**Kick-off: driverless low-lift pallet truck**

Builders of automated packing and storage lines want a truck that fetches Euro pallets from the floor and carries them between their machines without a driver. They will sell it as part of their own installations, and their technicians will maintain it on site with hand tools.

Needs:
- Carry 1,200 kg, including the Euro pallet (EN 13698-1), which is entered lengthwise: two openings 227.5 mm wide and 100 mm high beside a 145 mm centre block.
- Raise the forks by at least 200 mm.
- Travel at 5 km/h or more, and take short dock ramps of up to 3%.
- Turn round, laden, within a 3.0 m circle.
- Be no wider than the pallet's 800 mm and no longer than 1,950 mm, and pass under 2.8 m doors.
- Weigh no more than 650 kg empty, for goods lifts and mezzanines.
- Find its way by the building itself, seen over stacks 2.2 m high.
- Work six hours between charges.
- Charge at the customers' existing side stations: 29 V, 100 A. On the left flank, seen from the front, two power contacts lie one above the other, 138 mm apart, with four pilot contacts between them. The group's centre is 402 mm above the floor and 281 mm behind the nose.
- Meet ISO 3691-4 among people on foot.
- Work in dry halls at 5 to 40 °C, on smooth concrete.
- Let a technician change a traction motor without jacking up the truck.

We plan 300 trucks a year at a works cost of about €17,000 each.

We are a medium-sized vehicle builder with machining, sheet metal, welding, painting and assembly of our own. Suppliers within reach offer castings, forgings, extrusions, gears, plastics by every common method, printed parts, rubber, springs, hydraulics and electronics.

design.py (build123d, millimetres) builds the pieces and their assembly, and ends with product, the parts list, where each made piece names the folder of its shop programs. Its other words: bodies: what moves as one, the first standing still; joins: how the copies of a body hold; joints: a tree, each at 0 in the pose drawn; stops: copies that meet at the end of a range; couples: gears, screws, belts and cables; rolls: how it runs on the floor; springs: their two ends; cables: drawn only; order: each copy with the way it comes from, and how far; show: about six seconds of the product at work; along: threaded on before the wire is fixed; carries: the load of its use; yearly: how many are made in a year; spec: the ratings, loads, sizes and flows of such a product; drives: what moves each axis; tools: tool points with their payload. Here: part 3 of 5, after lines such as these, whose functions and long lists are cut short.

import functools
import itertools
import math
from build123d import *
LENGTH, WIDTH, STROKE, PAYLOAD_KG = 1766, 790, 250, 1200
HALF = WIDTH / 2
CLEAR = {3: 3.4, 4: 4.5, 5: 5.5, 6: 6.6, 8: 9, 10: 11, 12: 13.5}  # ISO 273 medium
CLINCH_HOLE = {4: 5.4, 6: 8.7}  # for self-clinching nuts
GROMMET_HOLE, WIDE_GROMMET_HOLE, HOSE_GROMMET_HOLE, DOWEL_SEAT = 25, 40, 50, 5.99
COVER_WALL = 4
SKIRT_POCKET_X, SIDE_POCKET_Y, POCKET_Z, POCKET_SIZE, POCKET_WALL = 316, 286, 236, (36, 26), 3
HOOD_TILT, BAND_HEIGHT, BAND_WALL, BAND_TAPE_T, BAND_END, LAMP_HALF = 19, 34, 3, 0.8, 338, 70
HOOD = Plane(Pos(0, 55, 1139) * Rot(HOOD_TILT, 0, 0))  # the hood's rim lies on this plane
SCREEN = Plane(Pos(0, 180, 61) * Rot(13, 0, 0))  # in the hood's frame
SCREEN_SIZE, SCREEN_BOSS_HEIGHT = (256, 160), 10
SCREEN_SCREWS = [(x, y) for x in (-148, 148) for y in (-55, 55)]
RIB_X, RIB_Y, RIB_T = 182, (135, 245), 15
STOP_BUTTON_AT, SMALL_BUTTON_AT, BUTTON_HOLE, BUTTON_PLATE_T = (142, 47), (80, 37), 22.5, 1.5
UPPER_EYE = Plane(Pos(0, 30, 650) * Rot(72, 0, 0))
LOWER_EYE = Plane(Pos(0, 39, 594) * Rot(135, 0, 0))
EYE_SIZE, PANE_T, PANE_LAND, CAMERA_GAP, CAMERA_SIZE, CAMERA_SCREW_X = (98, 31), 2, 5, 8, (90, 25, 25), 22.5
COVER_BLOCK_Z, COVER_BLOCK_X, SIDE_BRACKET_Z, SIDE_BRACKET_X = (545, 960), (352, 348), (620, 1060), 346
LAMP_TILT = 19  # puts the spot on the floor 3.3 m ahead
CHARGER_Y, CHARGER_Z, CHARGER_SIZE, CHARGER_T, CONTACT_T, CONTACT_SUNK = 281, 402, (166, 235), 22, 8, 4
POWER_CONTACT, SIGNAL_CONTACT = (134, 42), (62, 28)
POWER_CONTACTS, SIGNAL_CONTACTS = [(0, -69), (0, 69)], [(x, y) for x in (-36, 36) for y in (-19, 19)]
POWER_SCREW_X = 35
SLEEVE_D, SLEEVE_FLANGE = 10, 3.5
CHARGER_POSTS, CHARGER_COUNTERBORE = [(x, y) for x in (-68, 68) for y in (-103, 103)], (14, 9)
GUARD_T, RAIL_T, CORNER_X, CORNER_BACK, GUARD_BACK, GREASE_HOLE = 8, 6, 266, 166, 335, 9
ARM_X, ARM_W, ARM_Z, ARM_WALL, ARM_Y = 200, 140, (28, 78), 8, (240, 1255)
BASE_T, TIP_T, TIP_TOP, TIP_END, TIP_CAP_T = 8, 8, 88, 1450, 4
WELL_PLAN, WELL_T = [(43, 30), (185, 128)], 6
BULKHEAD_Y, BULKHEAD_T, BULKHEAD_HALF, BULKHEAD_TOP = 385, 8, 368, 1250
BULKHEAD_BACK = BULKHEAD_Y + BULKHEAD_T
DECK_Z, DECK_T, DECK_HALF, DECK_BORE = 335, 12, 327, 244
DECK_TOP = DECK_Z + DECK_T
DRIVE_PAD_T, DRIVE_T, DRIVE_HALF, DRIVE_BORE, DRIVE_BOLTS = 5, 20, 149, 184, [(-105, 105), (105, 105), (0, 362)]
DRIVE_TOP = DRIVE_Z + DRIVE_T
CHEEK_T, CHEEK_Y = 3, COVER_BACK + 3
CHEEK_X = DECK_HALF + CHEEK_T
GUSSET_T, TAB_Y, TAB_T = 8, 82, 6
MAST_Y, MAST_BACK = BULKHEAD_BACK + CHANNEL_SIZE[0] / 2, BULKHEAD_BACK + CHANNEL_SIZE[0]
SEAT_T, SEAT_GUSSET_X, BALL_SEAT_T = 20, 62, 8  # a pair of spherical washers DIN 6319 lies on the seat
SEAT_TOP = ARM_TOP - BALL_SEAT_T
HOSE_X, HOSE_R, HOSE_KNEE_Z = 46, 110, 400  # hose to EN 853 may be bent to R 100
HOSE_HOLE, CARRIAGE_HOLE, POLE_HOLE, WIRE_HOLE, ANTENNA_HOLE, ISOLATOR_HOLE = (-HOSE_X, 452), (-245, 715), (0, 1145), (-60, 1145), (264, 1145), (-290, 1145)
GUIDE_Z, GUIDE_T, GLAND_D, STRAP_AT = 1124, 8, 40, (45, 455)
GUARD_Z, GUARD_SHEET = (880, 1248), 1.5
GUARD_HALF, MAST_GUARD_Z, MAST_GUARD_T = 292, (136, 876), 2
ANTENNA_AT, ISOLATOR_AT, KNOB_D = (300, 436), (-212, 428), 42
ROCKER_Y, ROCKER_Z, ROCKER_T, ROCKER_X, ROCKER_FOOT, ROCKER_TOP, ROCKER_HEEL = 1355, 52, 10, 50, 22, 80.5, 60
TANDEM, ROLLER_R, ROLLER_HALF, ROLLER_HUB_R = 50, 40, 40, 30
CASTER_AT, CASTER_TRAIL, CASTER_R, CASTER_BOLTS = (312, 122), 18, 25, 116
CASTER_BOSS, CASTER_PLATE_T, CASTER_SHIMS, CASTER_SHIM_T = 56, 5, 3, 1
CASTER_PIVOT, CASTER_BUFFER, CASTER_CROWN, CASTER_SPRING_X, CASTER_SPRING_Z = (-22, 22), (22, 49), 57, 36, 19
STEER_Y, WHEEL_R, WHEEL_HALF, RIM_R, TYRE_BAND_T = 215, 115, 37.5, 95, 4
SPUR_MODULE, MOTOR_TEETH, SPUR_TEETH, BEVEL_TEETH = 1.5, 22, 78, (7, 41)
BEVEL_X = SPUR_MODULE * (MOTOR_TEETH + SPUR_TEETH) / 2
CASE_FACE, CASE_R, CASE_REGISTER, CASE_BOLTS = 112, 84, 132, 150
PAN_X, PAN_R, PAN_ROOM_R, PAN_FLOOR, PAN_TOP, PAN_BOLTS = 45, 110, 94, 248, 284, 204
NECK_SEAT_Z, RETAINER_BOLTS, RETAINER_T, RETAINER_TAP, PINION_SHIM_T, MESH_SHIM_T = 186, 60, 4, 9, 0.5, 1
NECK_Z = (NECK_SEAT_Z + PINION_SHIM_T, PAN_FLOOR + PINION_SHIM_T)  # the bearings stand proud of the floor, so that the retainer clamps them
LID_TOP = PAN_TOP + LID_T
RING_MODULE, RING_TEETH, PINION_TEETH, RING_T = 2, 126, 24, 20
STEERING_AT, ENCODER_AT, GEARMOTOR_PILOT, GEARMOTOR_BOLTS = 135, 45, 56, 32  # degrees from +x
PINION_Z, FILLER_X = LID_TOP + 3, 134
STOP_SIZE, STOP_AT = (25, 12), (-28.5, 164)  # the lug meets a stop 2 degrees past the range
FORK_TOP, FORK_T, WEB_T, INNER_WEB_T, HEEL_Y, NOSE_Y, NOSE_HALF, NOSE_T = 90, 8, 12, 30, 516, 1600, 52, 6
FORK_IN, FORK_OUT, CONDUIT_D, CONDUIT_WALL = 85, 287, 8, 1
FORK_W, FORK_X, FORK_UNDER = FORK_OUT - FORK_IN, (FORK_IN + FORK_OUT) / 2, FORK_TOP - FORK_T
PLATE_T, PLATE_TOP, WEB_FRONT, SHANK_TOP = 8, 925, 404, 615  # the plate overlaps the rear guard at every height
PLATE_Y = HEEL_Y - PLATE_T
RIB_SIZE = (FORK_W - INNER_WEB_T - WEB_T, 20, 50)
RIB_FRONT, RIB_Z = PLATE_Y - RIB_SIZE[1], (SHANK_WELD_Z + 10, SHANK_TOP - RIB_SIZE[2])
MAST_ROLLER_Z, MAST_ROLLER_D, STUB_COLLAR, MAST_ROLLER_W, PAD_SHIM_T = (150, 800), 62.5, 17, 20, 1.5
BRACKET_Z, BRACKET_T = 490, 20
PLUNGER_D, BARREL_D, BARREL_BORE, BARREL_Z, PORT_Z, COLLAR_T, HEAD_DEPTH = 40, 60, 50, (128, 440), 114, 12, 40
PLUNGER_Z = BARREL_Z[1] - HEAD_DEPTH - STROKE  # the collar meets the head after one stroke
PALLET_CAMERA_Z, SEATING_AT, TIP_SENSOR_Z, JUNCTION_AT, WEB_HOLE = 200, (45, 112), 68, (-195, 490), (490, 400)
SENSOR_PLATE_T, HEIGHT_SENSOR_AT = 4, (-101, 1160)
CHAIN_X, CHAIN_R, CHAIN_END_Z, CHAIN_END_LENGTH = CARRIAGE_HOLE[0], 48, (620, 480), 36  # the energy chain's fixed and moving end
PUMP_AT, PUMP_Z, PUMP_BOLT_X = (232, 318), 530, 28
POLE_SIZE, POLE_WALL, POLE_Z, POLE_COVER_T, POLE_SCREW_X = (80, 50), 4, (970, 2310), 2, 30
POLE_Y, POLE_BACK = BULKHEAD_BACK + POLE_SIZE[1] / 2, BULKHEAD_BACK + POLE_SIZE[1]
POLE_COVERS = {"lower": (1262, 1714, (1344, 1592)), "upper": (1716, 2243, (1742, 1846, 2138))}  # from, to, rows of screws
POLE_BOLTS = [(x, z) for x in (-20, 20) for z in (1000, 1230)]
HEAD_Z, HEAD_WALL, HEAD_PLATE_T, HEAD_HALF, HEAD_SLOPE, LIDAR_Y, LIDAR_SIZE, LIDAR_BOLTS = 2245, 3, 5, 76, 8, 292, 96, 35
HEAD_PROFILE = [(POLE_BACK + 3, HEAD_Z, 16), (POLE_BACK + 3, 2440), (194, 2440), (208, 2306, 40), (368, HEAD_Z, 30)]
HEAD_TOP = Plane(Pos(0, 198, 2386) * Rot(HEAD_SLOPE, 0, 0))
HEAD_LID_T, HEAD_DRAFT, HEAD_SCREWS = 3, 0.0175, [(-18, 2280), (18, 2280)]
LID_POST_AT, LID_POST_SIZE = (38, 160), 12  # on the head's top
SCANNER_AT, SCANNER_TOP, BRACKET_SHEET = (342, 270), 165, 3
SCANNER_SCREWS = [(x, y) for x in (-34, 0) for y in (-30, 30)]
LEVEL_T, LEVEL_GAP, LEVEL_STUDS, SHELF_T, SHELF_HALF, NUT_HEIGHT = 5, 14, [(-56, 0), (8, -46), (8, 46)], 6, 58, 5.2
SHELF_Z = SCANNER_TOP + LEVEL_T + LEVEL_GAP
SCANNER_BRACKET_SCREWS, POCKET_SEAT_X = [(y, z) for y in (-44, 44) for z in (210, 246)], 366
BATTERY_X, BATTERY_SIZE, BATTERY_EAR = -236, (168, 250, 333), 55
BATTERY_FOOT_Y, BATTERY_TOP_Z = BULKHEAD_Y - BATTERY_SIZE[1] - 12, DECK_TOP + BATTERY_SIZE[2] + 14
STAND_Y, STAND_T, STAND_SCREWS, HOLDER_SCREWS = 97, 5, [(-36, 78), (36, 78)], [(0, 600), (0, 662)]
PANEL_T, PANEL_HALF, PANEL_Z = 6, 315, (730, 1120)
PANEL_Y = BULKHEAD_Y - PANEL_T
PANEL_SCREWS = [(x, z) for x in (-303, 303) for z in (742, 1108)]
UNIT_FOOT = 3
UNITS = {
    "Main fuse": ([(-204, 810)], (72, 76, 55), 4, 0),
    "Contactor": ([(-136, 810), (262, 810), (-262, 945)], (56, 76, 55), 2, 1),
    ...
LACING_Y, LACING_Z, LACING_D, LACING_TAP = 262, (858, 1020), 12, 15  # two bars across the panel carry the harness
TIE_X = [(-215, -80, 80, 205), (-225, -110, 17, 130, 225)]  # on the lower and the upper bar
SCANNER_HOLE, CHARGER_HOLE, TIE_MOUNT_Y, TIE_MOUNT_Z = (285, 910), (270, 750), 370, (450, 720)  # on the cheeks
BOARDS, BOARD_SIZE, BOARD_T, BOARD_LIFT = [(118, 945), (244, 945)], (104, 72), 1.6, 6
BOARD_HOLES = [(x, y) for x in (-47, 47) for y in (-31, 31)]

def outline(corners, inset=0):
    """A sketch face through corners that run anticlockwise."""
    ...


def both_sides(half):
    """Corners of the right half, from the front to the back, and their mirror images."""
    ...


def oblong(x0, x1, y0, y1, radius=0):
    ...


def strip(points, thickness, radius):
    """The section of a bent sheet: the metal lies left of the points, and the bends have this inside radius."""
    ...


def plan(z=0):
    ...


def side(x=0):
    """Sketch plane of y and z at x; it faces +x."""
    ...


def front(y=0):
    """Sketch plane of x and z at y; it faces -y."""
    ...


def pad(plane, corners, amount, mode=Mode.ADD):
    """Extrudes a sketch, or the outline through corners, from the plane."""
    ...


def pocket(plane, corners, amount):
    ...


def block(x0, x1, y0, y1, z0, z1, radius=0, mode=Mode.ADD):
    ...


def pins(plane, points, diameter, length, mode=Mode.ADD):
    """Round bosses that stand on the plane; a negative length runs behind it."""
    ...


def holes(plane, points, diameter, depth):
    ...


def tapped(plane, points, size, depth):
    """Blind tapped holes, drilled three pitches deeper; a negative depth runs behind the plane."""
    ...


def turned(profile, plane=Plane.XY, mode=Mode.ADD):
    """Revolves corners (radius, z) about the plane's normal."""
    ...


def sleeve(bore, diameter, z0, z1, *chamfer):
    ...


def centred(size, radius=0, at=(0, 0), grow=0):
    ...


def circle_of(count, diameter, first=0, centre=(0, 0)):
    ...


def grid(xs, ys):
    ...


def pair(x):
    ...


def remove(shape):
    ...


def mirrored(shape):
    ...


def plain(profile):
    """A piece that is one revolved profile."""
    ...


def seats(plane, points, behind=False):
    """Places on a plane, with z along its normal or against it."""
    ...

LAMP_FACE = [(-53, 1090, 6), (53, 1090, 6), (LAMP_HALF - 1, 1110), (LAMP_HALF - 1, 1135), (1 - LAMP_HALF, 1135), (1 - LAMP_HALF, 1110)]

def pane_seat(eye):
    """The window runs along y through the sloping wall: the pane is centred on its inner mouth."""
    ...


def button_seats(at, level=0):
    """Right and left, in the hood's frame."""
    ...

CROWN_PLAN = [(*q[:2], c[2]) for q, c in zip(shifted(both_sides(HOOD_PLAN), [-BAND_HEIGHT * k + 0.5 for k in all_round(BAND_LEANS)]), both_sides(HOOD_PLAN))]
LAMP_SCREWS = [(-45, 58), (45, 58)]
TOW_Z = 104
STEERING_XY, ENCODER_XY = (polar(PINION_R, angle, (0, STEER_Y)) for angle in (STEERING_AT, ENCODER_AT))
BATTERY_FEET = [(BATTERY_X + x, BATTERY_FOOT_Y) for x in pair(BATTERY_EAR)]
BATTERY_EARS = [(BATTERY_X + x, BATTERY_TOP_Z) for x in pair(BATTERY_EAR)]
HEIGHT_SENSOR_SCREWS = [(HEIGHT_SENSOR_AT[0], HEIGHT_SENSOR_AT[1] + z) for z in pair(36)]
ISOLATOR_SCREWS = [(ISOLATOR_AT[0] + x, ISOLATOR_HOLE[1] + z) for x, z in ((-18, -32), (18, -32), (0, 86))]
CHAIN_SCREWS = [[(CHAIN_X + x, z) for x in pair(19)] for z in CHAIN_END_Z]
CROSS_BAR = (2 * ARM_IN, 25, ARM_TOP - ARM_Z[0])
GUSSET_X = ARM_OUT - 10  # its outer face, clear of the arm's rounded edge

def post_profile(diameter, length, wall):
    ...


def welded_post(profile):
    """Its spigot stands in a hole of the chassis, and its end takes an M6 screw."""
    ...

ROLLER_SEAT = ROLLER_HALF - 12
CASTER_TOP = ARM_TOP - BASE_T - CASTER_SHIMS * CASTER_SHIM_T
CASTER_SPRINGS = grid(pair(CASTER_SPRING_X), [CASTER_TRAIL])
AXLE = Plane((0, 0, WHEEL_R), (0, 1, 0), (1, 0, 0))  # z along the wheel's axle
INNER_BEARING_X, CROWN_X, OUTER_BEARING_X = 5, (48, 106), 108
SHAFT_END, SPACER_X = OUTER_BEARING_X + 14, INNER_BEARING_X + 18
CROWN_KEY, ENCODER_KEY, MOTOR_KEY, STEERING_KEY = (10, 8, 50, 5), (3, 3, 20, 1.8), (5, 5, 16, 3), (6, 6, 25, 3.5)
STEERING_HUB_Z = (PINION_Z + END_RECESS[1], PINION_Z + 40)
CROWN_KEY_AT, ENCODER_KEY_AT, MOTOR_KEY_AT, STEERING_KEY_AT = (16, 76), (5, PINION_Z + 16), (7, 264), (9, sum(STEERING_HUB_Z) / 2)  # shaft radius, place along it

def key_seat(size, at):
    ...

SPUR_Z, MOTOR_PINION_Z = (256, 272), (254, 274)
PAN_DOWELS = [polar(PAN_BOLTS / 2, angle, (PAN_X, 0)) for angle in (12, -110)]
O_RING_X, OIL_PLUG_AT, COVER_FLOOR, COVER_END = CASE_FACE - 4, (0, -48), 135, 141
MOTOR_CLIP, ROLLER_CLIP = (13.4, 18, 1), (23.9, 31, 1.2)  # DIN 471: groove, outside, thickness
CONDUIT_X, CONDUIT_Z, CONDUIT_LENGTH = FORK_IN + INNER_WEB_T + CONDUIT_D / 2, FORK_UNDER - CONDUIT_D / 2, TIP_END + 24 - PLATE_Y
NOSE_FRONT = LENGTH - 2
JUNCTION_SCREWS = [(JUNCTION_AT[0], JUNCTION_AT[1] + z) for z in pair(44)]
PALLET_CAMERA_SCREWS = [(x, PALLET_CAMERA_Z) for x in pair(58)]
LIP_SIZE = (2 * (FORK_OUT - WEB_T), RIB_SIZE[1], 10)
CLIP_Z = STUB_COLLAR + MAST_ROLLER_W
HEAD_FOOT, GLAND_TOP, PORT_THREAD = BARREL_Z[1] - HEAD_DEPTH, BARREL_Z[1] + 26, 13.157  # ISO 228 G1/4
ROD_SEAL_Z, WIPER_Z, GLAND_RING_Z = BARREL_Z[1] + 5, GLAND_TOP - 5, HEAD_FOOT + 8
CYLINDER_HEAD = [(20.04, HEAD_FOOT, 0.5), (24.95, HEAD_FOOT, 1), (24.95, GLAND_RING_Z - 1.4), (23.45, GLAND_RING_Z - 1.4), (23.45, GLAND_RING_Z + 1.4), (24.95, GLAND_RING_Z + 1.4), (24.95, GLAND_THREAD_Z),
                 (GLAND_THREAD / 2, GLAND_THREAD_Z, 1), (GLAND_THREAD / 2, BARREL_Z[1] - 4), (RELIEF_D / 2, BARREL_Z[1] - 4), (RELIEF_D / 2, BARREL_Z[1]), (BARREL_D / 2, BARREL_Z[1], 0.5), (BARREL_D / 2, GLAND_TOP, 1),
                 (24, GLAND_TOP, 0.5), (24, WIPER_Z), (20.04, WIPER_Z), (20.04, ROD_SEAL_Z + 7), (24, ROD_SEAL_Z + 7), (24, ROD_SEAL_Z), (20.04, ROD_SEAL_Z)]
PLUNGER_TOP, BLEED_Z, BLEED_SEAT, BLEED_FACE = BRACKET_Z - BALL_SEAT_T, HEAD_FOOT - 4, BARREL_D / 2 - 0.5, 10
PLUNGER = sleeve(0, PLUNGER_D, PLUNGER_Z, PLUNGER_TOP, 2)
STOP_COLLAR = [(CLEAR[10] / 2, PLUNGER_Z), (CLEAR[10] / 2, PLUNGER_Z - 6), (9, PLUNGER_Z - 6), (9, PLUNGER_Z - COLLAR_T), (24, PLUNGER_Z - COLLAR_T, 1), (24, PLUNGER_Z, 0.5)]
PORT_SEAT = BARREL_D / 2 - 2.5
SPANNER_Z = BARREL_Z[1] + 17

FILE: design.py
def make_cylinder_head():
    with BuildPart() as head:
        turned(CYLINDER_HEAD)
        for x in pair(BARREL_D / 2):
            holes(side(x), [(0, SPANNER_Z)], 5.1, -math.copysign(4, x))  # for a pin spanner
    return head.part


def make_plunger():
    with BuildPart() as plunger:
        turned(PLUNGER)
        tapped(plan(PLUNGER_Z), [(0, 0)], 10, 17)
        tapped(plan(PLUNGER_TOP), [(0, 0)], 12, -24)
    return plunger.part


def make_stop_collar():
    return plain(STOP_COLLAR)


def make_rod_seal():
    return plain(sleeve(PLUNGER_D - 0.6, 48.4, ROD_SEAL_Z, ROD_SEAL_Z + 6.3))


def make_wiper():
    return plain([(20.6, WIPER_Z), (24.1, WIPER_Z), (24.1, GLAND_TOP), (21.5, GLAND_TOP), (20.8, GLAND_TOP + 2), (19.9, GLAND_TOP + 2), (20.6, GLAND_TOP - 1)])


ELBOW_TOP = PORT_Z + 30


def make_elbow():
    """Banjo elbow with a burst valve, on the cylinder's port."""
    with BuildPart() as elbow:
        pins(side(PORT_SEAT), [(0, PORT_Z)], PORT_THREAD, -10)
        pins(side(PORT_SEAT), [(0, PORT_Z)], 19, HOSE_X + 9 - PORT_SEAT)
        pins(plan(PORT_Z), [(HOSE_X, 0)], 14, ELBOW_TOP - PORT_Z)
        holes(side(HOSE_X), [(0, PORT_Z)], 6.5, -40)
        holes(plan(PORT_Z - 4), [(HOSE_X, 0)], 7, 40)
    return elbow.part


PUMP_PORT, PUMP_TOP, PUMP_STUDS = (-80, 0, PUMP_Z), PUMP_Z + 180, [(-24, -30), (24, -30)]


def make_pump_unit():
    """Tank below, valve block in the middle, motor on top."""
    back = BULKHEAD_Y - PUMP_AT[1]
    with BuildPart() as unit:
        block(-62, 62, -62, back, PUMP_Z - 28, PUMP_Z + 28, 5)
        turned([(0, PUMP_Z - 150), (60, PUMP_Z - 150, 10), (60, PUMP_Z - 28), (0, PUMP_Z - 28)])
        turned([(0, PUMP_Z + 28), (56, PUMP_Z + 28), (56, PUMP_TOP, 6), (0, PUMP_TOP)])
        pins(plan(PUMP_TOP), PUMP_STUDS, 10, 14)
        pins(side(-62), [PUMP_PORT[1:]], 17, PUMP_PORT[0] + 62)
        pins(front(-62), [(-25, PUMP_Z)], 36, 48)  # lowering valve
        pins(front(-62), [(28, PUMP_Z)], 22, 40)  # pressure sensor
        pins(front(-50), [(0, PUMP_Z - 55)], 30, 30)  # filler
        holes(front(back), grid(pair(PUMP_BOLT_X), [PUMP_Z]), 10, 20)
    return unit.part


# ---------------------------------------------------------------- pole and head
POLE_COVER_SCREWS = {name: grid(pair(POLE_SCREW_X), rows) for name, (_, _, rows) in POLE_COVERS.items()}


def make_pole():
    with BuildPart() as pole:
        pad(plan(POLE_Z[0]), centred(POLE_SIZE, 2 * POLE_WALL, (0, POLE_Y)), POLE_Z[1] - POLE_Z[0])
        pocket(plan(POLE_Z[0]), centred(POLE_SIZE, POLE_WALL, (0, POLE_Y), -POLE_WALL), POLE_Z[1] - POLE_Z[0])
        holes(front(BULKHEAD_BACK), POLE_BOLTS, CLEAR[8], -POLE_WALL)
        holes(front(BULKHEAD_BACK), [POLE_HOLE], GROMMET_HOLE, -POLE_WALL)
        holes(front(BULKHEAD_BACK), sum(POLE_COVER_SCREWS.values(), []), 4, -POLE_WALL)
        holes(front(POLE_BACK), POLE_BOLTS, 16, POLE_WALL)  # the bolts go in through these
        holes(front(POLE_BACK), HEAD_SCREWS, 4, POLE_WALL)
    return pole.part


def pole_cover(name):
    z0, z1, _ = POLE_COVERS[name]
    x, y = POLE_SIZE[0] / 2 + POLE_COVER_T + 0.6, BULKHEAD_BACK - POLE_COVER_T
    with BuildPart() as cover:
        pad(plan(z0), strip([(-x, y + 24), (-x, y), (x, y), (x, y + 24)], POLE_COVER_T, 2), z1 - z0)
        if name == "upper":  # its flanges slant toward the seam
            pocket(side(-x), [(y + 11, z0), (y + 24, z0), (y + 24, z0 + 90)], 2 * x)
        holes(front(BULKHEAD_BACK), POLE_COVER_SCREWS[name], CLEAR[4], POLE_COVER_T)
    return cover.part


def make_lower_pole_cover():
    return pole_cover("lower")


def make_upper_pole_cover():
    return pole_cover("upper")


LIDAR_SCREWS = grid(pair(LIDAR_BOLTS), [LIDAR_Y + y for y in pair(LIDAR_BOLTS)])
SOUNDER_AT = (0, 366)


def make_head_plate():
    with BuildPart() as plate:
        block(-46, 46, LIDAR_Y - 50, POLE_BACK - 1, POLE_Z[1], POLE_Z[1] + HEAD_PLATE_T, 8)
        pocket(plan(POLE_Z[1]), centred((50, 26), 8, (0, POLE_Y)), HEAD_PLATE_T)
        holes(plan(POLE_Z[1]), LIDAR_SCREWS, CLEAR[5], HEAD_PLATE_T)
        holes(plan(POLE_Z[1]), [SOUNDER_AT], 12.5, HEAD_PLATE_T)
    return plate.part


def head_body(wall):
    """The head's side profile, lofted across with a bevel along each side."""
    rows = [(wall - HEAD_HALF, 13), (16 - HEAD_HALF, 0), (HEAD_HALF - 16, 0), (HEAD_HALF - wall, 13)]
    rings = [side(x) * outline(HEAD_PROFILE, [wall + bevel * (1 - wall / 20) * (k != 1) for k in range(5)]).outer_wire() for x, bevel in rows]
    with BuildPart() as body:
        add(Solid.make_loft(rings, ruled=True))
        pad(front(POLE_BACK + 10), both_sides([(HEAD_HALF - wall - (2450 - z) * HEAD_DRAFT, z) for z in (HEAD_Z - 5, 2445)]), 300, Mode.INTERSECT)
    return body.part


def head_tub():
    with BuildPart() as tub:
        add(head_body(0))
        remove(head_body(HEAD_WALL))
        split(bisect_by=HEAD_TOP, keep=Keep.BOTTOM)
        pocket(plan(HEAD_Z - 1), centred(POLE_SIZE, 2, (0, POLE_Y - 0.3), 0.3), 30)
        for y in (340, 350, 360):  # the sounder's grille
            pocket(plan(HEAD_Z - 1), oblong(-36, 36, y, y + 5, 2), 25)
    return tub.part


def make_head_shell():
    with BuildPart() as shell:
        add(head_tub())
        holes(front(POLE_BACK), HEAD_SCREWS, CLEAR[4], -HEAD_WALL)
    return shell.part


HEAD_LID_SCREWS = grid(pair(LID_POST_AT[0]), LID_POST_AT[1:])


def make_lid_post():
    with BuildPart() as post:
        pad(plan(POLE_Z[1] + HEAD_PLATE_T), centred((LID_POST_SIZE, LID_POST_SIZE), at=(0, HEAD_TOP.from_local_coords((0, LID_POST_AT[1], 0)).Y)), 120)
        split(bisect_by=HEAD_TOP, keep=Keep.BOTTOM)
        tapped(HEAD_TOP, [(0, LID_POST_AT[1])], 4, -10)
    return post.part


def make_head_lid():
    along = lambda y: (y - HEAD_TOP.origin.Y) / math.cos(math.radians(HEAD_SLOPE))
    with BuildPart() as lid:
        pad(plan(), both_sides([(HEAD_HALF - 16, 1), (HEAD_HALF - 1, 14), (HEAD_HALF - 0.5, along(POLE_BACK - 10)), (HEAD_HALF - 16, along(POLE_BACK + 3))]), HEAD_LID_T)
        pocket(plan(), centred((LIDAR_SIZE, LIDAR_SIZE), 16, (0, along(LIDAR_Y)), 2), HEAD_LID_T)
        holes(plan(), HEAD_LID_SCREWS, CLEAR[4], HEAD_LID_T)
    return lid.part


LIDAR_BODY, LIDAR_WINDOW, LIDAR_PLUG_X = 116, 42, 12


def make_lidar_body():
    with BuildPart() as body:
        pad(plan(), centred((LIDAR_SIZE, LIDAR_SIZE), 14), LIDAR_BODY)
        chamfer(body.edges().group_by(Axis.Z)[-1], 6)
        pins(front(LIDAR_SIZE / 2), grid(pair(LIDAR_PLUG_X), [55]), 15, -12)
        holes(plan(), grid(pair(LIDAR_BOLTS), pair(LIDAR_BOLTS)), 5, 10)
    return body.part


def make_lidar_window():
    return plain(sleeve(0, 64, LIDAR_BODY, LIDAR_BODY + LIDAR_WINDOW))


def make_lidar_cap():
    z = LIDAR_BODY + LIDAR_WINDOW
    return plain([(0, z), (45, z), (45, z + 2), (32, z + 6), (0, z + 6)])


# ---------------------------------------------------------------- sensors, controls and their brackets
def make_scanner_bracket():
    """x runs out from the side gusset; the notch clears the side cover's post."""
    seat, top = SCANNER_AT[0] - GUSSET_X, SCANNER_BRACKET_SCREWS[-1][1] + 14
    with BuildPart() as bracket:
        pad(front(SHELF_HALF), strip([(0, top), (0, SHELF_Z), (seat + 20, SHELF_Z)], SHELF_T, SHELF_T), 2 * SHELF_HALF)
        pocket(side(), oblong(-30, 30, POCKET_Z - 16, top + 10, 6), SHELF_T)
        holes(side(), SCANNER_BRACKET_SCREWS, CLEAR[6], SHELF_T)
        holes(Plane((seat, 0, SHELF_Z)), LEVEL_STUDS, CLEAR[6], SHELF_T)
    return bracket.part


def make_scanner_plate():
    """Hangs on three studs, each locked between two nuts: they level the scan plane, by 2 degrees each way."""
    with BuildPart() as plate:
        pad(plan(), oblong(LEVEL_STUDS[0][0] - 12, LEVEL_STUDS[1][0] + 12, -SHELF_HALF, SHELF_HALF, 8), LEVEL_T)
        holes(plan(), SCANNER_SCREWS, CLEAR[5], LEVEL_T)
        holes(plan(), LEVEL_STUDS, 6, LEVEL_T)
    return plate.part


SCANNER_BODY = 43


def make_scanner_body():
    """Hangs upside down from z = 0."""
    with BuildPart() as body:
        pad(plan(-SCANNER_BODY), [(-52, -51, 6), (43, -51, 24), (43, 51, 24), (-52, 51, 6)], SCANNER_BODY)
        for y, way in ((51, -12), (-51, 12)):
            pins(front(y), [(-30, -18)], 15, way)
        holes(plan(), SCANNER_SCREWS, 5, -9)
    return body.part


def make_scanner_light():
    with BuildPart() as light:
        pad(side(43), centred((26, 14), 3, (0, -17)), 1)
    return light.part


def make_scanner_window():
    return plain([(0, -81), (43, -81, 3), (43, -74), (35, -SCANNER_BODY), (0, -SCANNER_BODY)])


CAMERA_BACK = -CAMERA_GAP - CAMERA_SIZE[2]


def make_camera():
    with BuildPart() as camera:
        pad(plan(CAMERA_BACK), centred(CAMERA_SIZE[:2], 10), CAMERA_SIZE[2])
        holes(plan(-CAMERA_GAP), grid((-32, -10, 18, 32), [0]), 9, -1)
        holes(plan(CAMERA_BACK), grid(pair(CAMERA_SCREW_X), [0]), 3, 6)
    return camera.part

def make_pallet_camera():
    with BuildPart() as camera:
        pad(plan(), centred((96, 28), 8), 26)
        pad(plan(), centred((130, 16), 6), UNIT_FOOT)
        holes(plan(), grid((-30, -10, 30), [0]), 11, 1)
        holes(plan(), [(x, 0) for x, _ in PALLET_CAMERA_SCREWS], CLEAR[4], UNIT_FOOT)
    return camera.part


def make_camera_stand():
    with BuildPart() as stand:
        pad(side(-50), strip([(STAND_Y - 32, DRIVE_TOP), (STAND_Y + STAND_T, DRIVE_TOP), (STAND_Y + STAND_T, 678)], STAND_T, STAND_T), 100)
        holes(plan(DRIVE_TOP), STAND_SCREWS, CLEAR[6], STAND_T)
        holes(front(STAND_Y), HOLDER_SCREWS, CLEAR[6], -STAND_T)
    return stand.part


HOLDER_WALL = 5


def make_camera_holder():
    """Sets one camera to look ahead and one to look down."""
    on_back = lambda eye, v: tuple(eye.from_local_coords((0, v, CAMERA_BACK)))[1:]
    with BuildPart() as holder:
        pad(side(-32), [(STAND_Y, 590), (STAND_Y, 672), (82, 672), on_back(UPPER_EYE, 13), on_back(UPPER_EYE, -12), on_back(LOWER_EYE, 11), on_back(LOWER_EYE, -13), (82, 590)], 64)
        for eye in (UPPER_EYE, LOWER_EYE):
            holes(eye.offset(CAMERA_BACK), grid(pair(CAMERA_SCREW_X), [0]), CLEAR[3], -HOLDER_WALL)
        for x in (-32, 15):  # room for the screws' heads
            inside = lambda eye, v: tuple(eye.from_local_coords((0, v, CAMERA_BACK - HOLDER_WALL)))[1:]
            pocket(side(x), [(STAND_Y, 596), (STAND_Y, 672), (84, 672), inside(UPPER_EYE, 11), inside(UPPER_EYE, -9), inside(LOWER_EYE, 8), inside(LOWER_EYE, -11), (86, 596)], 17)
        holes(front(STAND_Y), HOLDER_SCREWS, 7, 12)
    return holder.part


def barrel_unit(head, length):
    """A unit on an M12 x 1 stem, with its nut behind the panel."""
    return plain([(0, -length), (6, -length, 0.5), (6, 0), *head])


def make_barrel_sensor():
    return barrel_unit([(8, 0), (8, 1.5, 0.4), (0, 1.5)], 36)


def make_antenna():
    return barrel_unit([(19, 0), (19, 46), (15, 56), (8, 60), (0, 60)], 16)


def make_sounder():
    return barrel_unit([(20, 0), (20, 26, 2), (0, 26)], 18)


SCREEN_PLUG_X = -70


def make_touchscreen():
    foot = -COVER_WALL - SCREEN_BOSS_HEIGHT
    with BuildPart() as screen:
        pad(plan(-COVER_WALL - 1), centred(SCREEN_SIZE, 4, grow=-0.8), COVER_WALL + 0.5)
        pad(plan(-36), centred(SCREEN_SIZE, 8, grow=8), 35 - COVER_WALL)
        for y in {y for _, y in SCREEN_SCREWS}:
            pad(plan(foot - UNIT_FOOT), centred((316, 20), 6, (0, y)), UNIT_FOOT)
        holes(plan(foot), SCREEN_SCREWS, CLEAR[4], -UNIT_FOOT)
        pins(plan(-36), [(SCREEN_PLUG_X, 0)], 15, -10)
    return screen.part


BUTTON_GRIP, BUTTON_DEPTH = BUTTON_PLATE_T + COVER_WALL, 48
BUTTON_STEM = [(0, -BUTTON_DEPTH), (10, -BUTTON_DEPTH, 1), (10, -20), (11, -20), (11, 0)]


def make_stop_button():
    """IEC 60947-5-1, for a 22.5 hole."""
    return plain([*BUTTON_STEM, (15, 0), (15, 7), (11, 9), (11, 14), (20, 15), (20, 24), (15, 29), (0, 31)])


def make_small_button():
    return plain([*BUTTON_STEM, (14.5, 0), (14.5, 5, 1), (11, 5), (11, 8, 1), (0, 8)])


def make_button_nut():
    return plain(sleeve(22, 30, -8, 0, 1))


LAMP_FRONT = 47
LAMP_AIM = Plane(Pos(0, LAMP_FRONT + 12, 1119) * Rot(90 + LAMP_TILT, 0, 0))  # the floor of the lamp's pocket; the beam is its normal


def make_lamp_housing():
    with BuildPart() as lamp:
        pad(front(LAMP_FRONT + 45), LAMP_FACE, 45)
        pocket(LAMP_AIM, centred((96, 30), 10), 25)
        pad(HOOD.offset(-BAND_HEIGHT), oblong(-56, 56, 28, 66, 5), UNIT_FOOT)
        holes(HOOD.offset(-BAND_HEIGHT), LAMP_SCREWS, CLEAR[4], UNIT_FOOT)
    return lamp.part


def make_lamp_lens():
    with BuildPart() as lens:
        pad(LAMP_AIM, centred((64, 26), 11), 5)
    return lens.part


LED_INSET, LED_SIZE = 24, (6, 14)


def make_right_led_strip():
    rim = [c if c[1] < BAND_END else c[:2] for c in CROWN_PLAN]
    with BuildPart() as led:
        pad(plan(-BAND_HEIGHT), outline(rim, LED_INSET), LED_SIZE[1])
        pocket(plan(-BAND_HEIGHT), outline(rim, LED_INSET + LED_SIZE[0]), LED_SIZE[1])
        block(LAMP_HALF + 6, WIDTH, -50, BAND_END - 30, -50, 50, mode=Mode.INTERSECT)
    return led.part


def make_left_led_strip():
    return mirrored(make_right_led_strip())


CONTACT_SCREWS = [*((x, y) for _, y in POWER_CONTACTS for x in pair(POWER_SCREW_X)), *SIGNAL_CONTACTS]
CHARGER = Plane((CONTACT_T - CONTACT_SUNK - HALF, CHARGER_Y, CHARGER_Z), (0, -1, 0), (-1, 0, 0))  # the insulator's face
CHARGER_POST = post_profile(16, -CHARGER.origin.X - CHARGER_T - CHEEK_X, CHEEK_T)
SLEEVE_SHANK = CHARGER_T - CONTACT_SUNK
# the lug is clamped on the sleeve and the sleeve on the contact: the current runs in copper, and no screw bears on plastic
CONTACT_SLEEVE = [(CLEAR[5] / 2, -SLEEVE_SHANK), (SLEEVE_D / 2 - 0.1, -SLEEVE_SHANK, 0.3), (SLEEVE_D / 2 - 0.1, 0), (8, 0), (8, SLEEVE_FLANGE, 0.3), (CLEAR[5] / 2, SLEEVE_FLANGE)]
CONTACT_POCKETS = [*(centred(POWER_CONTACT, 6.2, p, 0.2) for p in POWER_CONTACTS), *(centred(SIGNAL_CONTACT, 6.2, p, 0.2) for p in SIGNAL_CONTACTS)]


def make_charging_plate():
    with BuildPart() as plate:
        pad(plan(-CHARGER_T), centred(CHARGER_SIZE, 15), CHARGER_T)
        for corners in CONTACT_POCKETS:
            pocket(plan(-CONTACT_SUNK), corners, CONTACT_SUNK)
        holes(plan(-CHARGER_T), CONTACT_SCREWS, SLEEVE_D, CHARGER_T)
        holes(plan(), CHARGER_POSTS, CLEAR[6], -CHARGER_T)
        holes(plan(), CHARGER_POSTS, CHARGER_COUNTERBORE[0], -CHARGER_COUNTERBORE[1])
    return plate.part


def contact(size, screws):
    with BuildPart() as piece:
        pad(plan(), centred(size, 6), CONTACT_T)
        holes(plan(), screws, 5, CONTACT_T)
    return piece.part


def make_power_contact():
    return contact(POWER_CONTACT, grid(pair(POWER_SCREW_X), [0]))


def make_signal_contact():
    return contact(SIGNAL_CONTACT, [(0, 0)])


def make_contact_sleeve():
    return plain(CONTACT_SLEEVE)


def make_charger_post():
    return welded_post(CHARGER_POST)


BATTERY_POSTS = [(BATTERY_X + x, BULKHEAD_Y - 190) for x in (-50, 50, 0)]  # plus, minus, data
BATTERY_LID = DECK_TOP + BATTERY_SIZE[2]


def make_battery():
    x0, x1 = (BATTERY_X + x for x in pair(BATTERY_SIZE[0] / 2))
    with BuildPart() as battery:
        block(x0, x1, BULKHEAD_Y - BATTERY_SIZE[1], BULKHEAD_Y, DECK_TOP, BATTERY_LID, 6)
        block(x0 + 14, x1 - 14, BATTERY_FOOT_Y - 11, BULKHEAD_Y, DECK_TOP, DECK_TOP + UNIT_FOOT)
        for x, z in BATTERY_EARS:
            block(x - 14, x + 14, BULKHEAD_Y - UNIT_FOOT, BULKHEAD_Y, BATTERY_LID, z + 11)
        pins(plan(BATTERY_LID), BATTERY_POSTS, 16, 14)
        holes(plan(DECK_TOP), BATTERY_FEET, CLEAR[6], UNIT_FOOT)
        holes(front(BULKHEAD_Y), BATTERY_EARS, CLEAR[6], UNIT_FOOT)
    return battery.part


ISOLATOR_STUDS = [(ISOLATOR_AT[1] + y, ISOLATOR_HOLE[1] + z) for z in (8, -8) for y in (18, 0)]  # in and out of the battery's pole, and of the charger's
ISOLATOR_HALF = 28


def make_isolator():
    """The two-pole main switch: its knob stands through the rear guard's lid, behind the hood."""
    (x, y), z = ISOLATOR_AT, ISOLATOR_HOLE[1]
    with BuildPart() as switch:
        pad(front(BULKHEAD_BACK + UNIT_FOOT), oblong(x - ISOLATOR_HALF, x + ISOLATOR_HALF, z - 40, z + 94, 5), UNIT_FOOT)
        block(x - ISOLATOR_HALF, x + ISOLATOR_HALF, BULKHEAD_BACK + UNIT_FOOT, y + ISOLATOR_HALF, z - 20, z + 76, 3)
        pins(side(x - ISOLATOR_HALF), ISOLATOR_STUDS, 11, -PLUG_HEIGHT)
        pins(plan(z + 76), [ISOLATOR_AT], 16, GUARD_Z[1] - z - 82)
        pins(plan(GUARD_Z[1] - 6), [ISOLATOR_AT], KNOB_D, 12)
        pad(plan(GUARD_Z[1] + 6), centred((KNOB_D - 2, 12), 5, ISOLATOR_AT), 18)
        holes(front(BULKHEAD_BACK), ISOLATOR_SCREWS, CLEAR[4], -UNIT_FOOT)
    return switch.part


def row(count, width, y):
    return [((k + 0.5 - count / 2) * width / count, y) for k in range(count)]


def unit_screws(name):
    width, height, _ = UNITS[name][1]
    return grid(pair(width / 2 - 10) if width > 150 else [0], pair(height / 2 + 6))


def unit_studs(name):
    _, (width, height, _), studs, _ = UNITS[name]
    return row(studs, width - 4, 16 - height / 2)


def unit_sockets(name):
    _, (width, height, _), _, sockets = UNITS[name]
    return row(sockets, width - 8, height / 2 - 16)


PLUG_HEIGHT = 10


def make_unit(name):
    """A bought controller or switchgear unit, on its mounting foot."""
    width, height, depth = UNITS[name][1]
    with BuildPart() as unit:
        pad(plan(), centred((width, height + 24), 5), UNIT_FOOT)
        pad(plan(), centred((width, height), 5), depth)
        chamfer(unit.edges().group_by(Axis.Z)[-1], 2)
        if width > 100:  # cooling ribs
            for x, _ in row(width // 10, width - 20, 0):
                pocket(plan(depth - 6), centred((4, height - 56), at=(x, 0)), 6)
        for points, diameter in ((unit_studs(name), 11), (unit_sockets(name), 12)):
            if points:
                pins(plan(depth), points, diameter, PLUG_HEIGHT)
        holes(plan(), unit_screws(name), CLEAR[4], UNIT_FOOT)
    return unit.part


UNIT_SCREWS = [(cx + x, cz + z) for name in UNITS for cx, cz in UNITS[name][0] for x, z in unit_screws(name)]
BOARD_SCREWS = [(cx + x, cz + z) for cx, cz in BOARDS for x, z in BOARD_HOLES]


def make_electronics_panel():
    wall = front(BULKHEAD_Y)
    with BuildPart() as panel:
        pad(wall, oblong(-PANEL_HALF, PANEL_HALF, *PANEL_Z, 8), PANEL_T)
        holes(wall, PANEL_SCREWS, CLEAR[6], PANEL_T)
        holes(wall, [p for p in POLE_BOLTS if p[1] < PANEL_Z[1]], 11, PANEL_T)
        holes(wall, UNIT_SCREWS, 4, PANEL_T)
        holes(wall, BOARD_SCREWS, 4.2, PANEL_T)
    return panel.part


def make_output_board():
    with BuildPart() as board:
        pad(plan(), centred(BOARD_SIZE), BOARD_T)
        holes(plan(), BOARD_HOLES, 3.2, BOARD_T)
    return board.part


JUNCTION_SOCKETS, JUNCTION_DEPTH = grid(pair(11), (-22, 0, 22)), 18


def make_junction_box():
    with BuildPart() as box:
        pad(plan(), centred((30, 102), 6), UNIT_FOOT)
        pad(plan(), centred((48, 74), 5), JUNCTION_DEPTH)
        pins(plan(JUNCTION_DEPTH), JUNCTION_SOCKETS, 13, 6)
        holes(plan(), [(0, z - JUNCTION_AT[1]) for _, z in JUNCTION_SCREWS], CLEAR[4], UNIT_FOOT)
    return box.part


def make_height_sensor():
    with BuildPart() as sensor:
        pad(plan(), centred((24, 86), 5), UNIT_FOOT)
        pad(plan(), centred((50, 56), 10), 50)
        holes(plan(), [(0, z - HEIGHT_SENSOR_AT[1]) for _, z in HEIGHT_SENSOR_SCREWS], CLEAR[4], UNIT_FOOT)
    return sensor.part


CHAIN_LIFT = (PLATE_Y - BULKHEAD_BACK) / 2 - CHAIN_R  # of the chain's middle over the wall that holds it


def make_chain_end():
    with BuildPart() as end:
        pad(plan(), centred((50, 20), 4), UNIT_FOOT)
        pad(plan(), centred((27, CHAIN_END_LENGTH)), 2 * CHAIN_LIFT)
        pocket(front(CHAIN_END_LENGTH / 2), centred((20, 10), at=(0, CHAIN_LIFT)), CHAIN_END_LENGTH)
        holes(plan(), [(x - CHAIN_X, 0) for x, _ in CHAIN_SCREWS[0]], CLEAR[4], UNIT_FOOT)
    return end.part


LACING_BAR = sleeve(0, LACING_D, -DECK_HALF, DECK_HALF)


def make_lacing_bar():
    with BuildPart() as bar:
        turned(LACING_BAR)
        for end in pair(DECK_HALF):
            tapped(plan(end), [(0, 0)], 6, -math.copysign(LACING_TAP, end))
    return bar.part


def make_cable_tie():
    """Lashed once round the lacing bar, which lies on the x axis, and drawn tight round the bundle behind it."""
    r, half, thickness = LACING_D / 2, 2.4, 1.2
    loop = oblong(r + 0.5, r + 30, -20, 20, 4)
    with BuildPart() as tie:
        pad(side(-half), outline(loop, -thickness), 2 * half)
        pins(side(-half), [(0, 0)], LACING_D + 2 * thickness, 2 * half)
        pocket(side(-half), loop, 2 * half)
        holes(side(-half), [(0, 0)], LACING_D, 2 * half)
    return tie.part


def make_tie_mount():
    with BuildPart() as mount:
        pad(plan(), centred((19, 19), 2), 2)
        pins(side(-2.5), [(0, 6)], 9, 5)
        holes(side(-2.5), [(0, 6)], 5.4, 5)
    return mount.part


# ---------------------------------------------------------------- standard parts
HEADS = {  # diameter, height, key
    "ISO4762": {3: (5.5, 3, 2.5), 4: (7, 4, 3), 5: (8.5, 5, 4), 6: (10, 6, 5), 8: (13, 8, 6), 10: (16, 10, 8), 12: (18, 12, 10)},
    "ISO7380": {4: (7.6, 2.2, 2.5), 6: (10.5, 3.3, 4)},
}


def screw_size(name):
    standard, size = name.split()[:2]
    return standard, *(float(v) for v in size.lstrip("M").split("x"))


@functools.cache
def make_screw(name):
    standard, size, length = screw_size(name)
    shank = [(0, -length), (size / 2, -length, min(0.12 * size, 0.6)), (size / 2, 0)]
    with BuildPart() as screw:
        if standard == "ISO4026":
            turned([*shank, (0, 0)])
            pocket(plan(-2.3), circle_of(6, 0.58 * size), 2.3)
        elif standard == "ISO4017":
            turned([*shank, (0, 0)])
            pad(plan(), circle_of(6, 1.85 * size), 0.64 * size)
        else:
            diameter, height, key = HEADS[standard][size]
            dome = [(diameter / 2, 0.15 * height), (0.44 * diameter, 0.45 * height), (0.33 * diameter, 0.8 * height), (0.23 * diameter, height)]
            turned([*shank, (diameter / 2, 0), *(dome if standard == "ISO7380" else [(diameter / 2, height, 0.1 * height)]), (0, height)])
            pocket(plan(0.45 * height), circle_of(6, key * 1.155), height)
    return screw.part


def make_nut(size, flats, height):
    with BuildPart() as nut:
        pad(plan(), circle_of(6, flats / math.cos(math.radians(30))), height)
        holes(plan(), [(0, 0)], size, height)
    return nut.part


def make_ring(bore, diameter, z0, z1):
    """Washer, shim, insert, standoff, stud or seal."""
    return plain(sleeve(bore, diameter, z0, z1))


def make_lock_nut():
    with BuildPart() as nut:
        pad(plan(), circle_of(6, 18.48), 8.4)
        turned(sleeve(0, 15, 0, 11.4, 1))
        holes(plan(), [(0, 0)], 10, 11.4)
    return nut.part


def make_clinch_nut(size, diameter, height):
    shank = CLINCH_HOLE[size] / 2
    return plain([(size / 2, -0.9), (shank, -0.9), (shank, 0), (diameter / 2, 0), (diameter / 2, height), (size / 2, height)])


def make_grommet(hole, panel):
    """Its groove holds a panel that lies from z = 0 up."""
    bore, lip = hole / 2 - 3.5, hole / 2 + 1.5
    return plain([(bore, -2.5, 0.8), (lip, -2.5, 1.2), (lip, 0), (hole / 2, 0), (hole / 2, panel), (lip, panel), (lip, panel + 2.5, 1.2), (bore, panel + 2.5, 0.8)])


def make_cable_gland():
    with BuildPart() as gland:
        turned([(0, -15), (GLAND_D / 2, -15, 1), (GLAND_D / 2, 0), (22, 0), (22, 28, 4), (0, 28)])
        pad(plan(), circle_of(6, 53), 6)
        holes(plan(-15), [(0, 0)], 28, 43)
    return gland.part


def make_gland_nut():
    with BuildPart() as nut:
        pad(plan(), circle_of(6, 53), 6)
        holes(plan(), [(0, 0)], GLAND_D, 6)
    return nut.part


def make_dowel():
    return plain(sleeve(0, 6, 0, 20, 0.6))


def make_bearing_ring(size, outer, split=0.32):
    bore, diameter, width = size
    race = bore + split * (diameter - bore)
    return plain(sleeve(race + 0.6, diameter, 0, width, 0.3) if outer else sleeve(bore, race, 0, width))


def make_o_ring(bore, cord):
    with BuildPart() as ring:
        Torus((bore + cord) / 2, cord / 2)
    return ring.part


# ---------------------------------------------------------------- where each copy stands
HANDS = (1, -1)  # right, left
HERE = [Location()]
UNIT = Pos(0, STEER_Y, 0)
ON_AXLE, ON_NECK, ON_MOTOR = UNIT * AXLE.location, UNIT * Pos(BEVEL_X, 0, 0), UNIT * Rot(0, 0, 180 / MOTOR_TEETH)
ON_STEERING, ON_ENCODER = (Pos(*xy, 0) * Rot(0, 0, angle + 180 + (180 + angle * RING_TEETH) / PINION_TEETH) for xy, angle in ((STEERING_XY, STEERING_AT), (ENCODER_XY, ENCODER_AT)))
ON_MAST, ON_HOOD, ON_SCREEN = Pos(0, MAST_Y, 0), HOOD.location, HOOD.location * SCREEN.location
ON_LIDAR = Pos(0, LIDAR_Y, POLE_Z[1] + HEAD_PLATE_T)
ARMS = [hand * ARM_X for hand in HANDS]
FORKS = [hand * FORK_X for hand in HANDS]
EYES = [UPPER_EYE.location, LOWER_EYE.location]


def outward(hand, x, y, z):
    """At (x, y, z), with z along +x (hand 1) or -x (hand -1)."""
    return Pos(x, y, z) * Rot(0, 90 * hand, 0)


def across(*xs):
    return [Pos(x, 0, 0) for x in xs]


def on(places, inner):
    """Each of the inner places, on each of the places."""
    return [a * b for a in places for b in inner]


LOAD_WHEELS = [outward(1, x, ROCKER_Y + y, ROLLER_R) for x in ARMS for y in pair(TANDEM)]
FLIPS = [Location(), Rot(180, 0, 0)]
STUBS = [outward(hand, hand * (FORK_IN + INNER_WEB_T), MAST_Y, z) for hand in HANDS for z in MAST_ROLLER_Z]
CASTERS = [Pos(hand * CASTER_AT[0], CASTER_AT[1], 0) for hand in HANDS]
SCANNERS = [Pos(hand * SCANNER_AT[0], SCANNER_AT[1], SCANNER_TOP) * Rot(0, 0, 90 - 90 * hand) for hand in HANDS]
SCANNER_BRACKETS = [Pos(hand * GUSSET_X, SCANNER_AT[1], 0) * Rot(0, 0, 90 - 90 * hand) for hand in HANDS]
SIDE_POCKETS = [Plane((hand * POCKET_SEAT_X, SIDE_POCKET_Y, POCKET_Z), (0, 1, 0), (hand, 0, 0)).location for hand in HANDS]
SIDE_BRACKETS = [Plane((hand * SIDE_BRACKET_X, y, z), (hand, 0, 0), (0, way, 0)).location for hand in HANDS for y, way in ((BULKHEAD_Y, 1), (CHEEK_Y + CHEEK_T, -1)) for z in SIDE_BRACKET_Z]
BARREL_SENSORS = seats(front(NOSE_FRONT), grid(FORKS, [TIP_SENSOR_Z]), True) + seats(front(PLATE_Y), [SEATING_AT], True)
ANTENNA, SOUNDER = Pos(*ANTENNA_AT, GUARD_Z[1]), Pos(*SOUNDER_AT, POLE_Z[1]) * Rot(180, 0, 0)
BUTTONS = [ON_HOOD * seat for at in (STOP_BUTTON_AT, SMALL_BUTTON_AT) for seat in button_seats(at, BUTTON_PLATE_T)]
NECK_BEARINGS = [ON_NECK * Pos(0, 0, z) for z in (NECK_Z[0], NECK_Z[1] - 14)]
LOAD_BEARINGS = on(LOAD_WHEELS, [flip * Pos(0, 0, ROLLER_SEAT) for flip in FLIPS])
RIB_SEATS = on([ON_HOOD], seats(plan(-BAND_HEIGHT), grid(pair(RIB_X), RIB_Y), True))
BOSS_SEATS = on([ON_SCREEN], seats(plan(-COVER_WALL - SCREEN_BOSS_HEIGHT), SCREEN_SCREWS, True))


def lifted(places, distance):
    return on(places, [Pos(0, 0, distance)])


PLACES = {
    **dict.fromkeys(["Base plate", "Front rail", "Right corner", "Left corner", "Wheel well", "Deck", "Drive plate", "Bulkhead", "Cable guide", "Cylinder seat", "Right channel", "Left channel", "Right cheek", "Left cheek",
                     "Rear guard", "Carriage plate", "Lift bracket", "Pole", "Head plate", "Lower pole cover", "Upper pole cover", "Head shell", "Front cover", "Skirt", "Right side cover",
                     "Left side cover", "Lower right block", "Upper right block", "Lower left block", "Upper left block", "Camera stand", "Camera holder", "Electronics panel", "Battery", "Isolator",
                     "Spot lamp", "Spot lens"], HERE),
    # chassis
    "Wheel arm": [Pos(hand * ARM_X, 0, sum(ARM_Z) / 2) * Rot(0, 90 - 90 * hand, 0) for hand in HANDS],
    "Side rail": across(*(hand * (HALF - GUARD_T + RAIL_T / 2) for hand in HANDS)),
    "Cross bar": [Pos(0, BULKHEAD_BACK - CROSS_BAR[1] / 2, sum(ARM_Z) / 2)],
    "Seat gusset": across(SEAT_GUSSET_X + GUSSET_T, -SEAT_GUSSET_X - GUSSET_T),
    "Side gusset": across(GUSSET_X - GUSSET_T / 2, GUSSET_T / 2 - GUSSET_X),
    "Cover post": [outward(hand, hand * GUSSET_X, SIDE_POCKET_Y, POCKET_Z) for hand in HANDS],
    "Drive pad": seats(plan(DECK_TOP), DRIVE_BOLTS),
    "Skirt tab": [Pos(0, TAB_Y + TAB_T / 2, 0) * Rot(0, 0, turn) for turn in (0, 180)],
    "Tip cheek": across(*(x + hand * (ARM_W - TIP_T) / 2 for x in ARMS for hand in HANDS)),
    "Tip cap": across(*ARMS),
    **dict.fromkeys(["Mast foot", "Rest pad"], across(*ARMS)),
    "Mast guard": [Pos(0, 0, sum(MAST_GUARD_Z) / 2) * Rot(0, turn, 0) for turn in (0, 180)],
    "Steering stop": [Pos(STOP_AT[0], STEER_Y + y, DECK_Z) for y in pair(STOP_AT[1])],
    "Tow point washer": seats(front(WELL_PLAN[0][1]), [(0, TOW_Z)]),
    "Tow point nut": seats(front(WELL_PLAN[0][1] + WELL_T), [(0, TOW_Z)], True),
    "Grommet": seats(front(BULKHEAD_BACK), [WIRE_HOLE, ANTENNA_HOLE, CARRIAGE_HOLE]),
    "Wide grommet": seats(front(BULKHEAD_BACK), [ISOLATOR_HOLE]),
    "Hose grommet": seats(front(BULKHEAD_BACK), [HOSE_HOLE]),
    "Pole grommet": seats(front(BULKHEAD_BACK + POLE_WALL), [POLE_HOLE]),
    "Cheek grommet": [outward(hand, hand * DECK_HALF, *SCANNER_HOLE) for hand in HANDS],
    "Charger grommet": [outward(-1, -DECK_HALF, *CHARGER_HOLE)],
    "Cable gland": seats(plan(GUIDE_Z + GUIDE_T), [(0, STEER_Y)]),
    "Gland nut": seats(plan(GUIDE_Z), [(0, STEER_Y)], True),
    "Lacing bar": [outward(1, 0, LACING_Y, z) for z in LACING_Z],
    "Cable tie": [Pos(x, LACING_Y, z) for z, xs in zip(LACING_Z, TIE_X) for x in xs],
    "Tie mount": [outward(hand, hand * CHEEK_X, TIE_MOUNT_Y, z) for hand in HANDS for z in TIE_MOUNT_Z],
    "Chain end": seats(front(BULKHEAD_BACK), [(CHAIN_X, CHAIN_END_Z[0])], True) + seats(front(PLATE_Y), [(CHAIN_X, CHAIN_END_Z[1])]),
    "Battery pin": seats(front(BULKHEAD_BACK), BATTERY_EARS),
    # load wheels and casters
    "Rocker": [Pos(x + hand * (ROCKER_X + ROCKER_T / 2), ROCKER_Y, 0) for x in ARMS for hand in HANDS],
    "Rocker bush": [outward(hand, x + hand * (ROCKER_X + ROCKER_T), ROCKER_Y, ROCKER_Z) for x in ARMS for hand in HANDS],
    "Rocker pin": [outward(1, x, ROCKER_Y, ROCKER_Z) for x in ARMS],
    **dict.fromkeys(["Roller hub", "Roller tread", "Load axle", "Inner spacer"], LOAD_WHEELS),
    "Outer spacer": on(LOAD_WHEELS, lifted(FLIPS, ROLLER_HALF)),
    **dict.fromkeys(["Load bearing inner", "Load bearing outer"], LOAD_BEARINGS),
    **dict.fromkeys(["Caster plate", "Caster fork", "Caster arm"], CASTERS),
    "Caster spring": on(CASTERS, seats(plan(CASTER_SPRING_Z), CASTER_SPRINGS)),
    "Caster shim": on(CASTERS, [Pos(0, 0, CASTER_TOP + k * CASTER_SHIM_T) for k in range(CASTER_SHIMS)]),
    "Caster wheel": on(CASTERS, [outward(1, 0, CASTER_TRAIL, CASTER_R)]),
    # drive unit
    **dict.fromkeys(["Gear case", "Case lid", "Ring gear", "Slewing inner ring", "Slewing outer ring", "Traction stator", "Traction brake", "Traction encoder"], [UNIT]),
    **dict.fromkeys(["Wheel hub", "Tyre band", "Wheel tyre", "Wheel shaft", "Crown spacer", "Crown wheel", "Gear cover"], [ON_AXLE]),
    **dict.fromkeys(["Bevel pinion", "Neck spacer", "Neck sleeve", "Spur wheel"], [ON_NECK]),
    **dict.fromkeys(["Traction rotor", "Motor pinion"], [ON_MOTOR]),
    **dict.fromkeys(["Wheel bearing inner", "Wheel bearing outer"], lifted([ON_AXLE], INNER_BEARING_X)),
    **dict.fromkeys(["Cover bearing inner", "Cover bearing outer"], lifted([ON_AXLE], OUTER_BEARING_X)),
    **dict.fromkeys(["Neck bearing inner", "Neck bearing outer"], NECK_BEARINGS),
    "Shaft seal": lifted([ON_AXLE], INNER_BEARING_X - 8),
    "Crown shim": lifted([ON_AXLE], CROWN_X[1]),
    "Mesh shim": lifted([ON_AXLE], SPACER_X),
    "Pinion shim": lifted([ON_NECK], NECK_SEAT_Z),
    "Shaft washer": lifted([ON_AXLE], SHAFT_END + 1),
    "Sealing ring": on([ON_AXLE], seats(plan(CASE_FACE + 8), [OIL_PLUG_AT])),
    "Filler plug": [UNIT * Pos(FILLER_X, 0, LID_TOP)],
    "Cover O-ring": lifted([ON_AXLE], O_RING_X),
    "Retainer": lifted([ON_NECK], NECK_Z[1]),
    "Spur washer": lifted([ON_NECK], SPUR_Z[1]),
    "Crown key": [ON_AXLE * key_seat(CROWN_KEY, CROWN_KEY_AT)],
    "Motor key": [ON_MOTOR * key_seat(MOTOR_KEY, MOTOR_KEY_AT)],
    "Motor circlip": lifted([ON_MOTOR], MOTOR_PINION_Z[0] - MOTOR_CLIP[2]),
    "End washer": on([ON_STEERING], seats(plan(STEERING_HUB_Z[0]), [(0, 0)], True)),
    "Encoder key": [ON_ENCODER * key_seat(ENCODER_KEY, ENCODER_KEY_AT)],
    "Steering key": [ON_STEERING * key_seat(STEERING_KEY, STEERING_KEY_AT)],
    "Lid dowel": on([UNIT], seats(plan(PAN_TOP - 10), PAN_DOWELS)),
    "Steering gearmotor": [Pos(*STEERING_XY, 0)],
    "Steering encoder": [Pos(*ENCODER_XY, 0)],
    **dict.fromkeys(["Steering output", "Steering pinion"], [ON_STEERING]),
    **dict.fromkeys(["Encoder shaft", "Encoder pinion"], [ON_ENCODER]),
    # carriage and lift
    "Inner web": across(*(hand * (FORK_IN + INNER_WEB_T / 2) for hand in HANDS)),
    "Outer web": across(*(hand * (FORK_OUT - WEB_T / 2) for hand in HANDS)),
    "Fork top": [Pos(FORK_X, 0, 0), Pos(-FORK_X, 0, FORK_UNDER + FORK_TOP) * Rot(0, 180, 0)],
    "Fork side": across(*(hand * (FORK_IN + WEB_T / 2) for hand in HANDS)),
    "Fork nose": across(*FORKS),
    "Fork conduit": seats(front(PLATE_Y), [(hand * CONDUIT_X, CONDUIT_Z) for hand in HANDS], True),
    "Web grommet": [outward(hand, hand * FORK_IN, *WEB_HOLE) for hand in HANDS],
    "Carriage rib": [Pos(hand * (FORK_OUT - WEB_T - RIB_SIZE[0] / 2), PLATE_Y - RIB_SIZE[1] / 2, z + RIB_SIZE[2] / 2) for hand in HANDS for z in RIB_Z],
    "Carriage lip": [Pos(0, PLATE_Y - LIP_SIZE[1] / 2, PLATE_TOP - LIP_SIZE[2] / 2)],
    "Sensor plate": seats(front(PLATE_Y), [SEATING_AT]),
    **dict.fromkeys(["Roller stub", "Thrust pad", "Pad shim"], STUBS),
    "Circlip": lifted(STUBS, CLIP_Z),
    **dict.fromkeys(["Mast roller inner", "Mast roller outer"], lifted(STUBS, STUB_COLLAR)),
    **dict.fromkeys(["Cylinder barrel", "Cylinder head", "Plunger", "Stop collar", "Rod seal", "Wiper"], [ON_MAST]),
    **dict.fromkeys(["Cylinder base", "Elbow"], [ON_MAST * Rot(0, 0, 180)]),  # the port faces away from the pump, which gives the hose room to bend
    "Head O-ring": lifted([ON_MAST], GLAND_RING_Z),
    "Bleed ring": on([ON_MAST], seats(front(BLEED_SEAT), [(0, BLEED_Z)], True)),
    "Ball seat": [ON_MAST * Pos(0, 0, z) * flip for z, flip in zip((SEAT_TOP, SEAT_TOP - SEAT_T, BRACKET_Z, BRACKET_Z + BRACKET_T), FLIPS + FLIPS[::-1])],
    "Pump unit": [Pos(*PUMP_AT, 0)],
    # sensors and electrics
    **dict.fromkeys(["Safety scanner", "Scanner window", "Scanner light", "Scanner plate"], SCANNERS),
    "Levelling stud": on(SCANNERS, seats(plan(), LEVEL_STUDS)),
    "Levelling nut": on(SCANNERS, [seat for z in (SHELF_Z - NUT_HEIGHT, SHELF_Z + SHELF_T) for seat in seats(plan(z - SCANNER_TOP), LEVEL_STUDS)]),

    "Scanner bracket": SCANNER_BRACKETS,
    **dict.fromkeys(["Navigation scanner", "Navigation window", "Navigation cap"], [ON_LIDAR]),
    "Head lid": [HEAD_TOP.location],
    "Lid post": across(*pair(LID_POST_AT[0])),
    "Obstacle camera": EYES,
    "Camera pane": [pane_seat(eye) for eye in (UPPER_EYE, LOWER_EYE)],
    "Pallet camera": seats(front(PLATE_Y), [(0, PALLET_CAMERA_Z)]),
    "Junction box": seats(front(PLATE_Y), [JUNCTION_AT]),
    "Height sensor": seats(front(BULKHEAD_BACK), [HEIGHT_SENSOR_AT], True),
    "Fork sensor": BARREL_SENSORS,
    "Antenna": [ANTENNA],
    "Sounder": [SOUNDER],
    "Sensor nut": [seat * Pos(0, 0, -wall - 6) for seat, wall in zip([*BARREL_SENSORS, ANTENNA, SOUNDER], (NOSE_T, NOSE_T, SENSOR_PLATE_T, GUARD_SHEET, HEAD_PLATE_T))],
    **{name: seats(front(PANEL_Y), UNITS[name][0]) for name in UNITS},
    "Output board": seats(front(PANEL_Y - BOARD_LIFT), BOARDS),
    "Standoff": seats(front(BULKHEAD_Y), BOARD_SCREWS),
    "Charging plate": [CHARGER.location],
    "Power contact": seats(CHARGER.offset(-CONTACT_SUNK), POWER_CONTACTS),
    "Signal contact": seats(CHARGER.offset(-CONTACT_SUNK), SIGNAL_CONTACTS),
    "Contact sleeve": seats(CHARGER.offset(-CHARGER_T), CONTACT_SCREWS, True),
    "Contact spring washer": seats(CHARGER.offset(-CHARGER_T - SLEEVE_FLANGE), CONTACT_SCREWS, True),
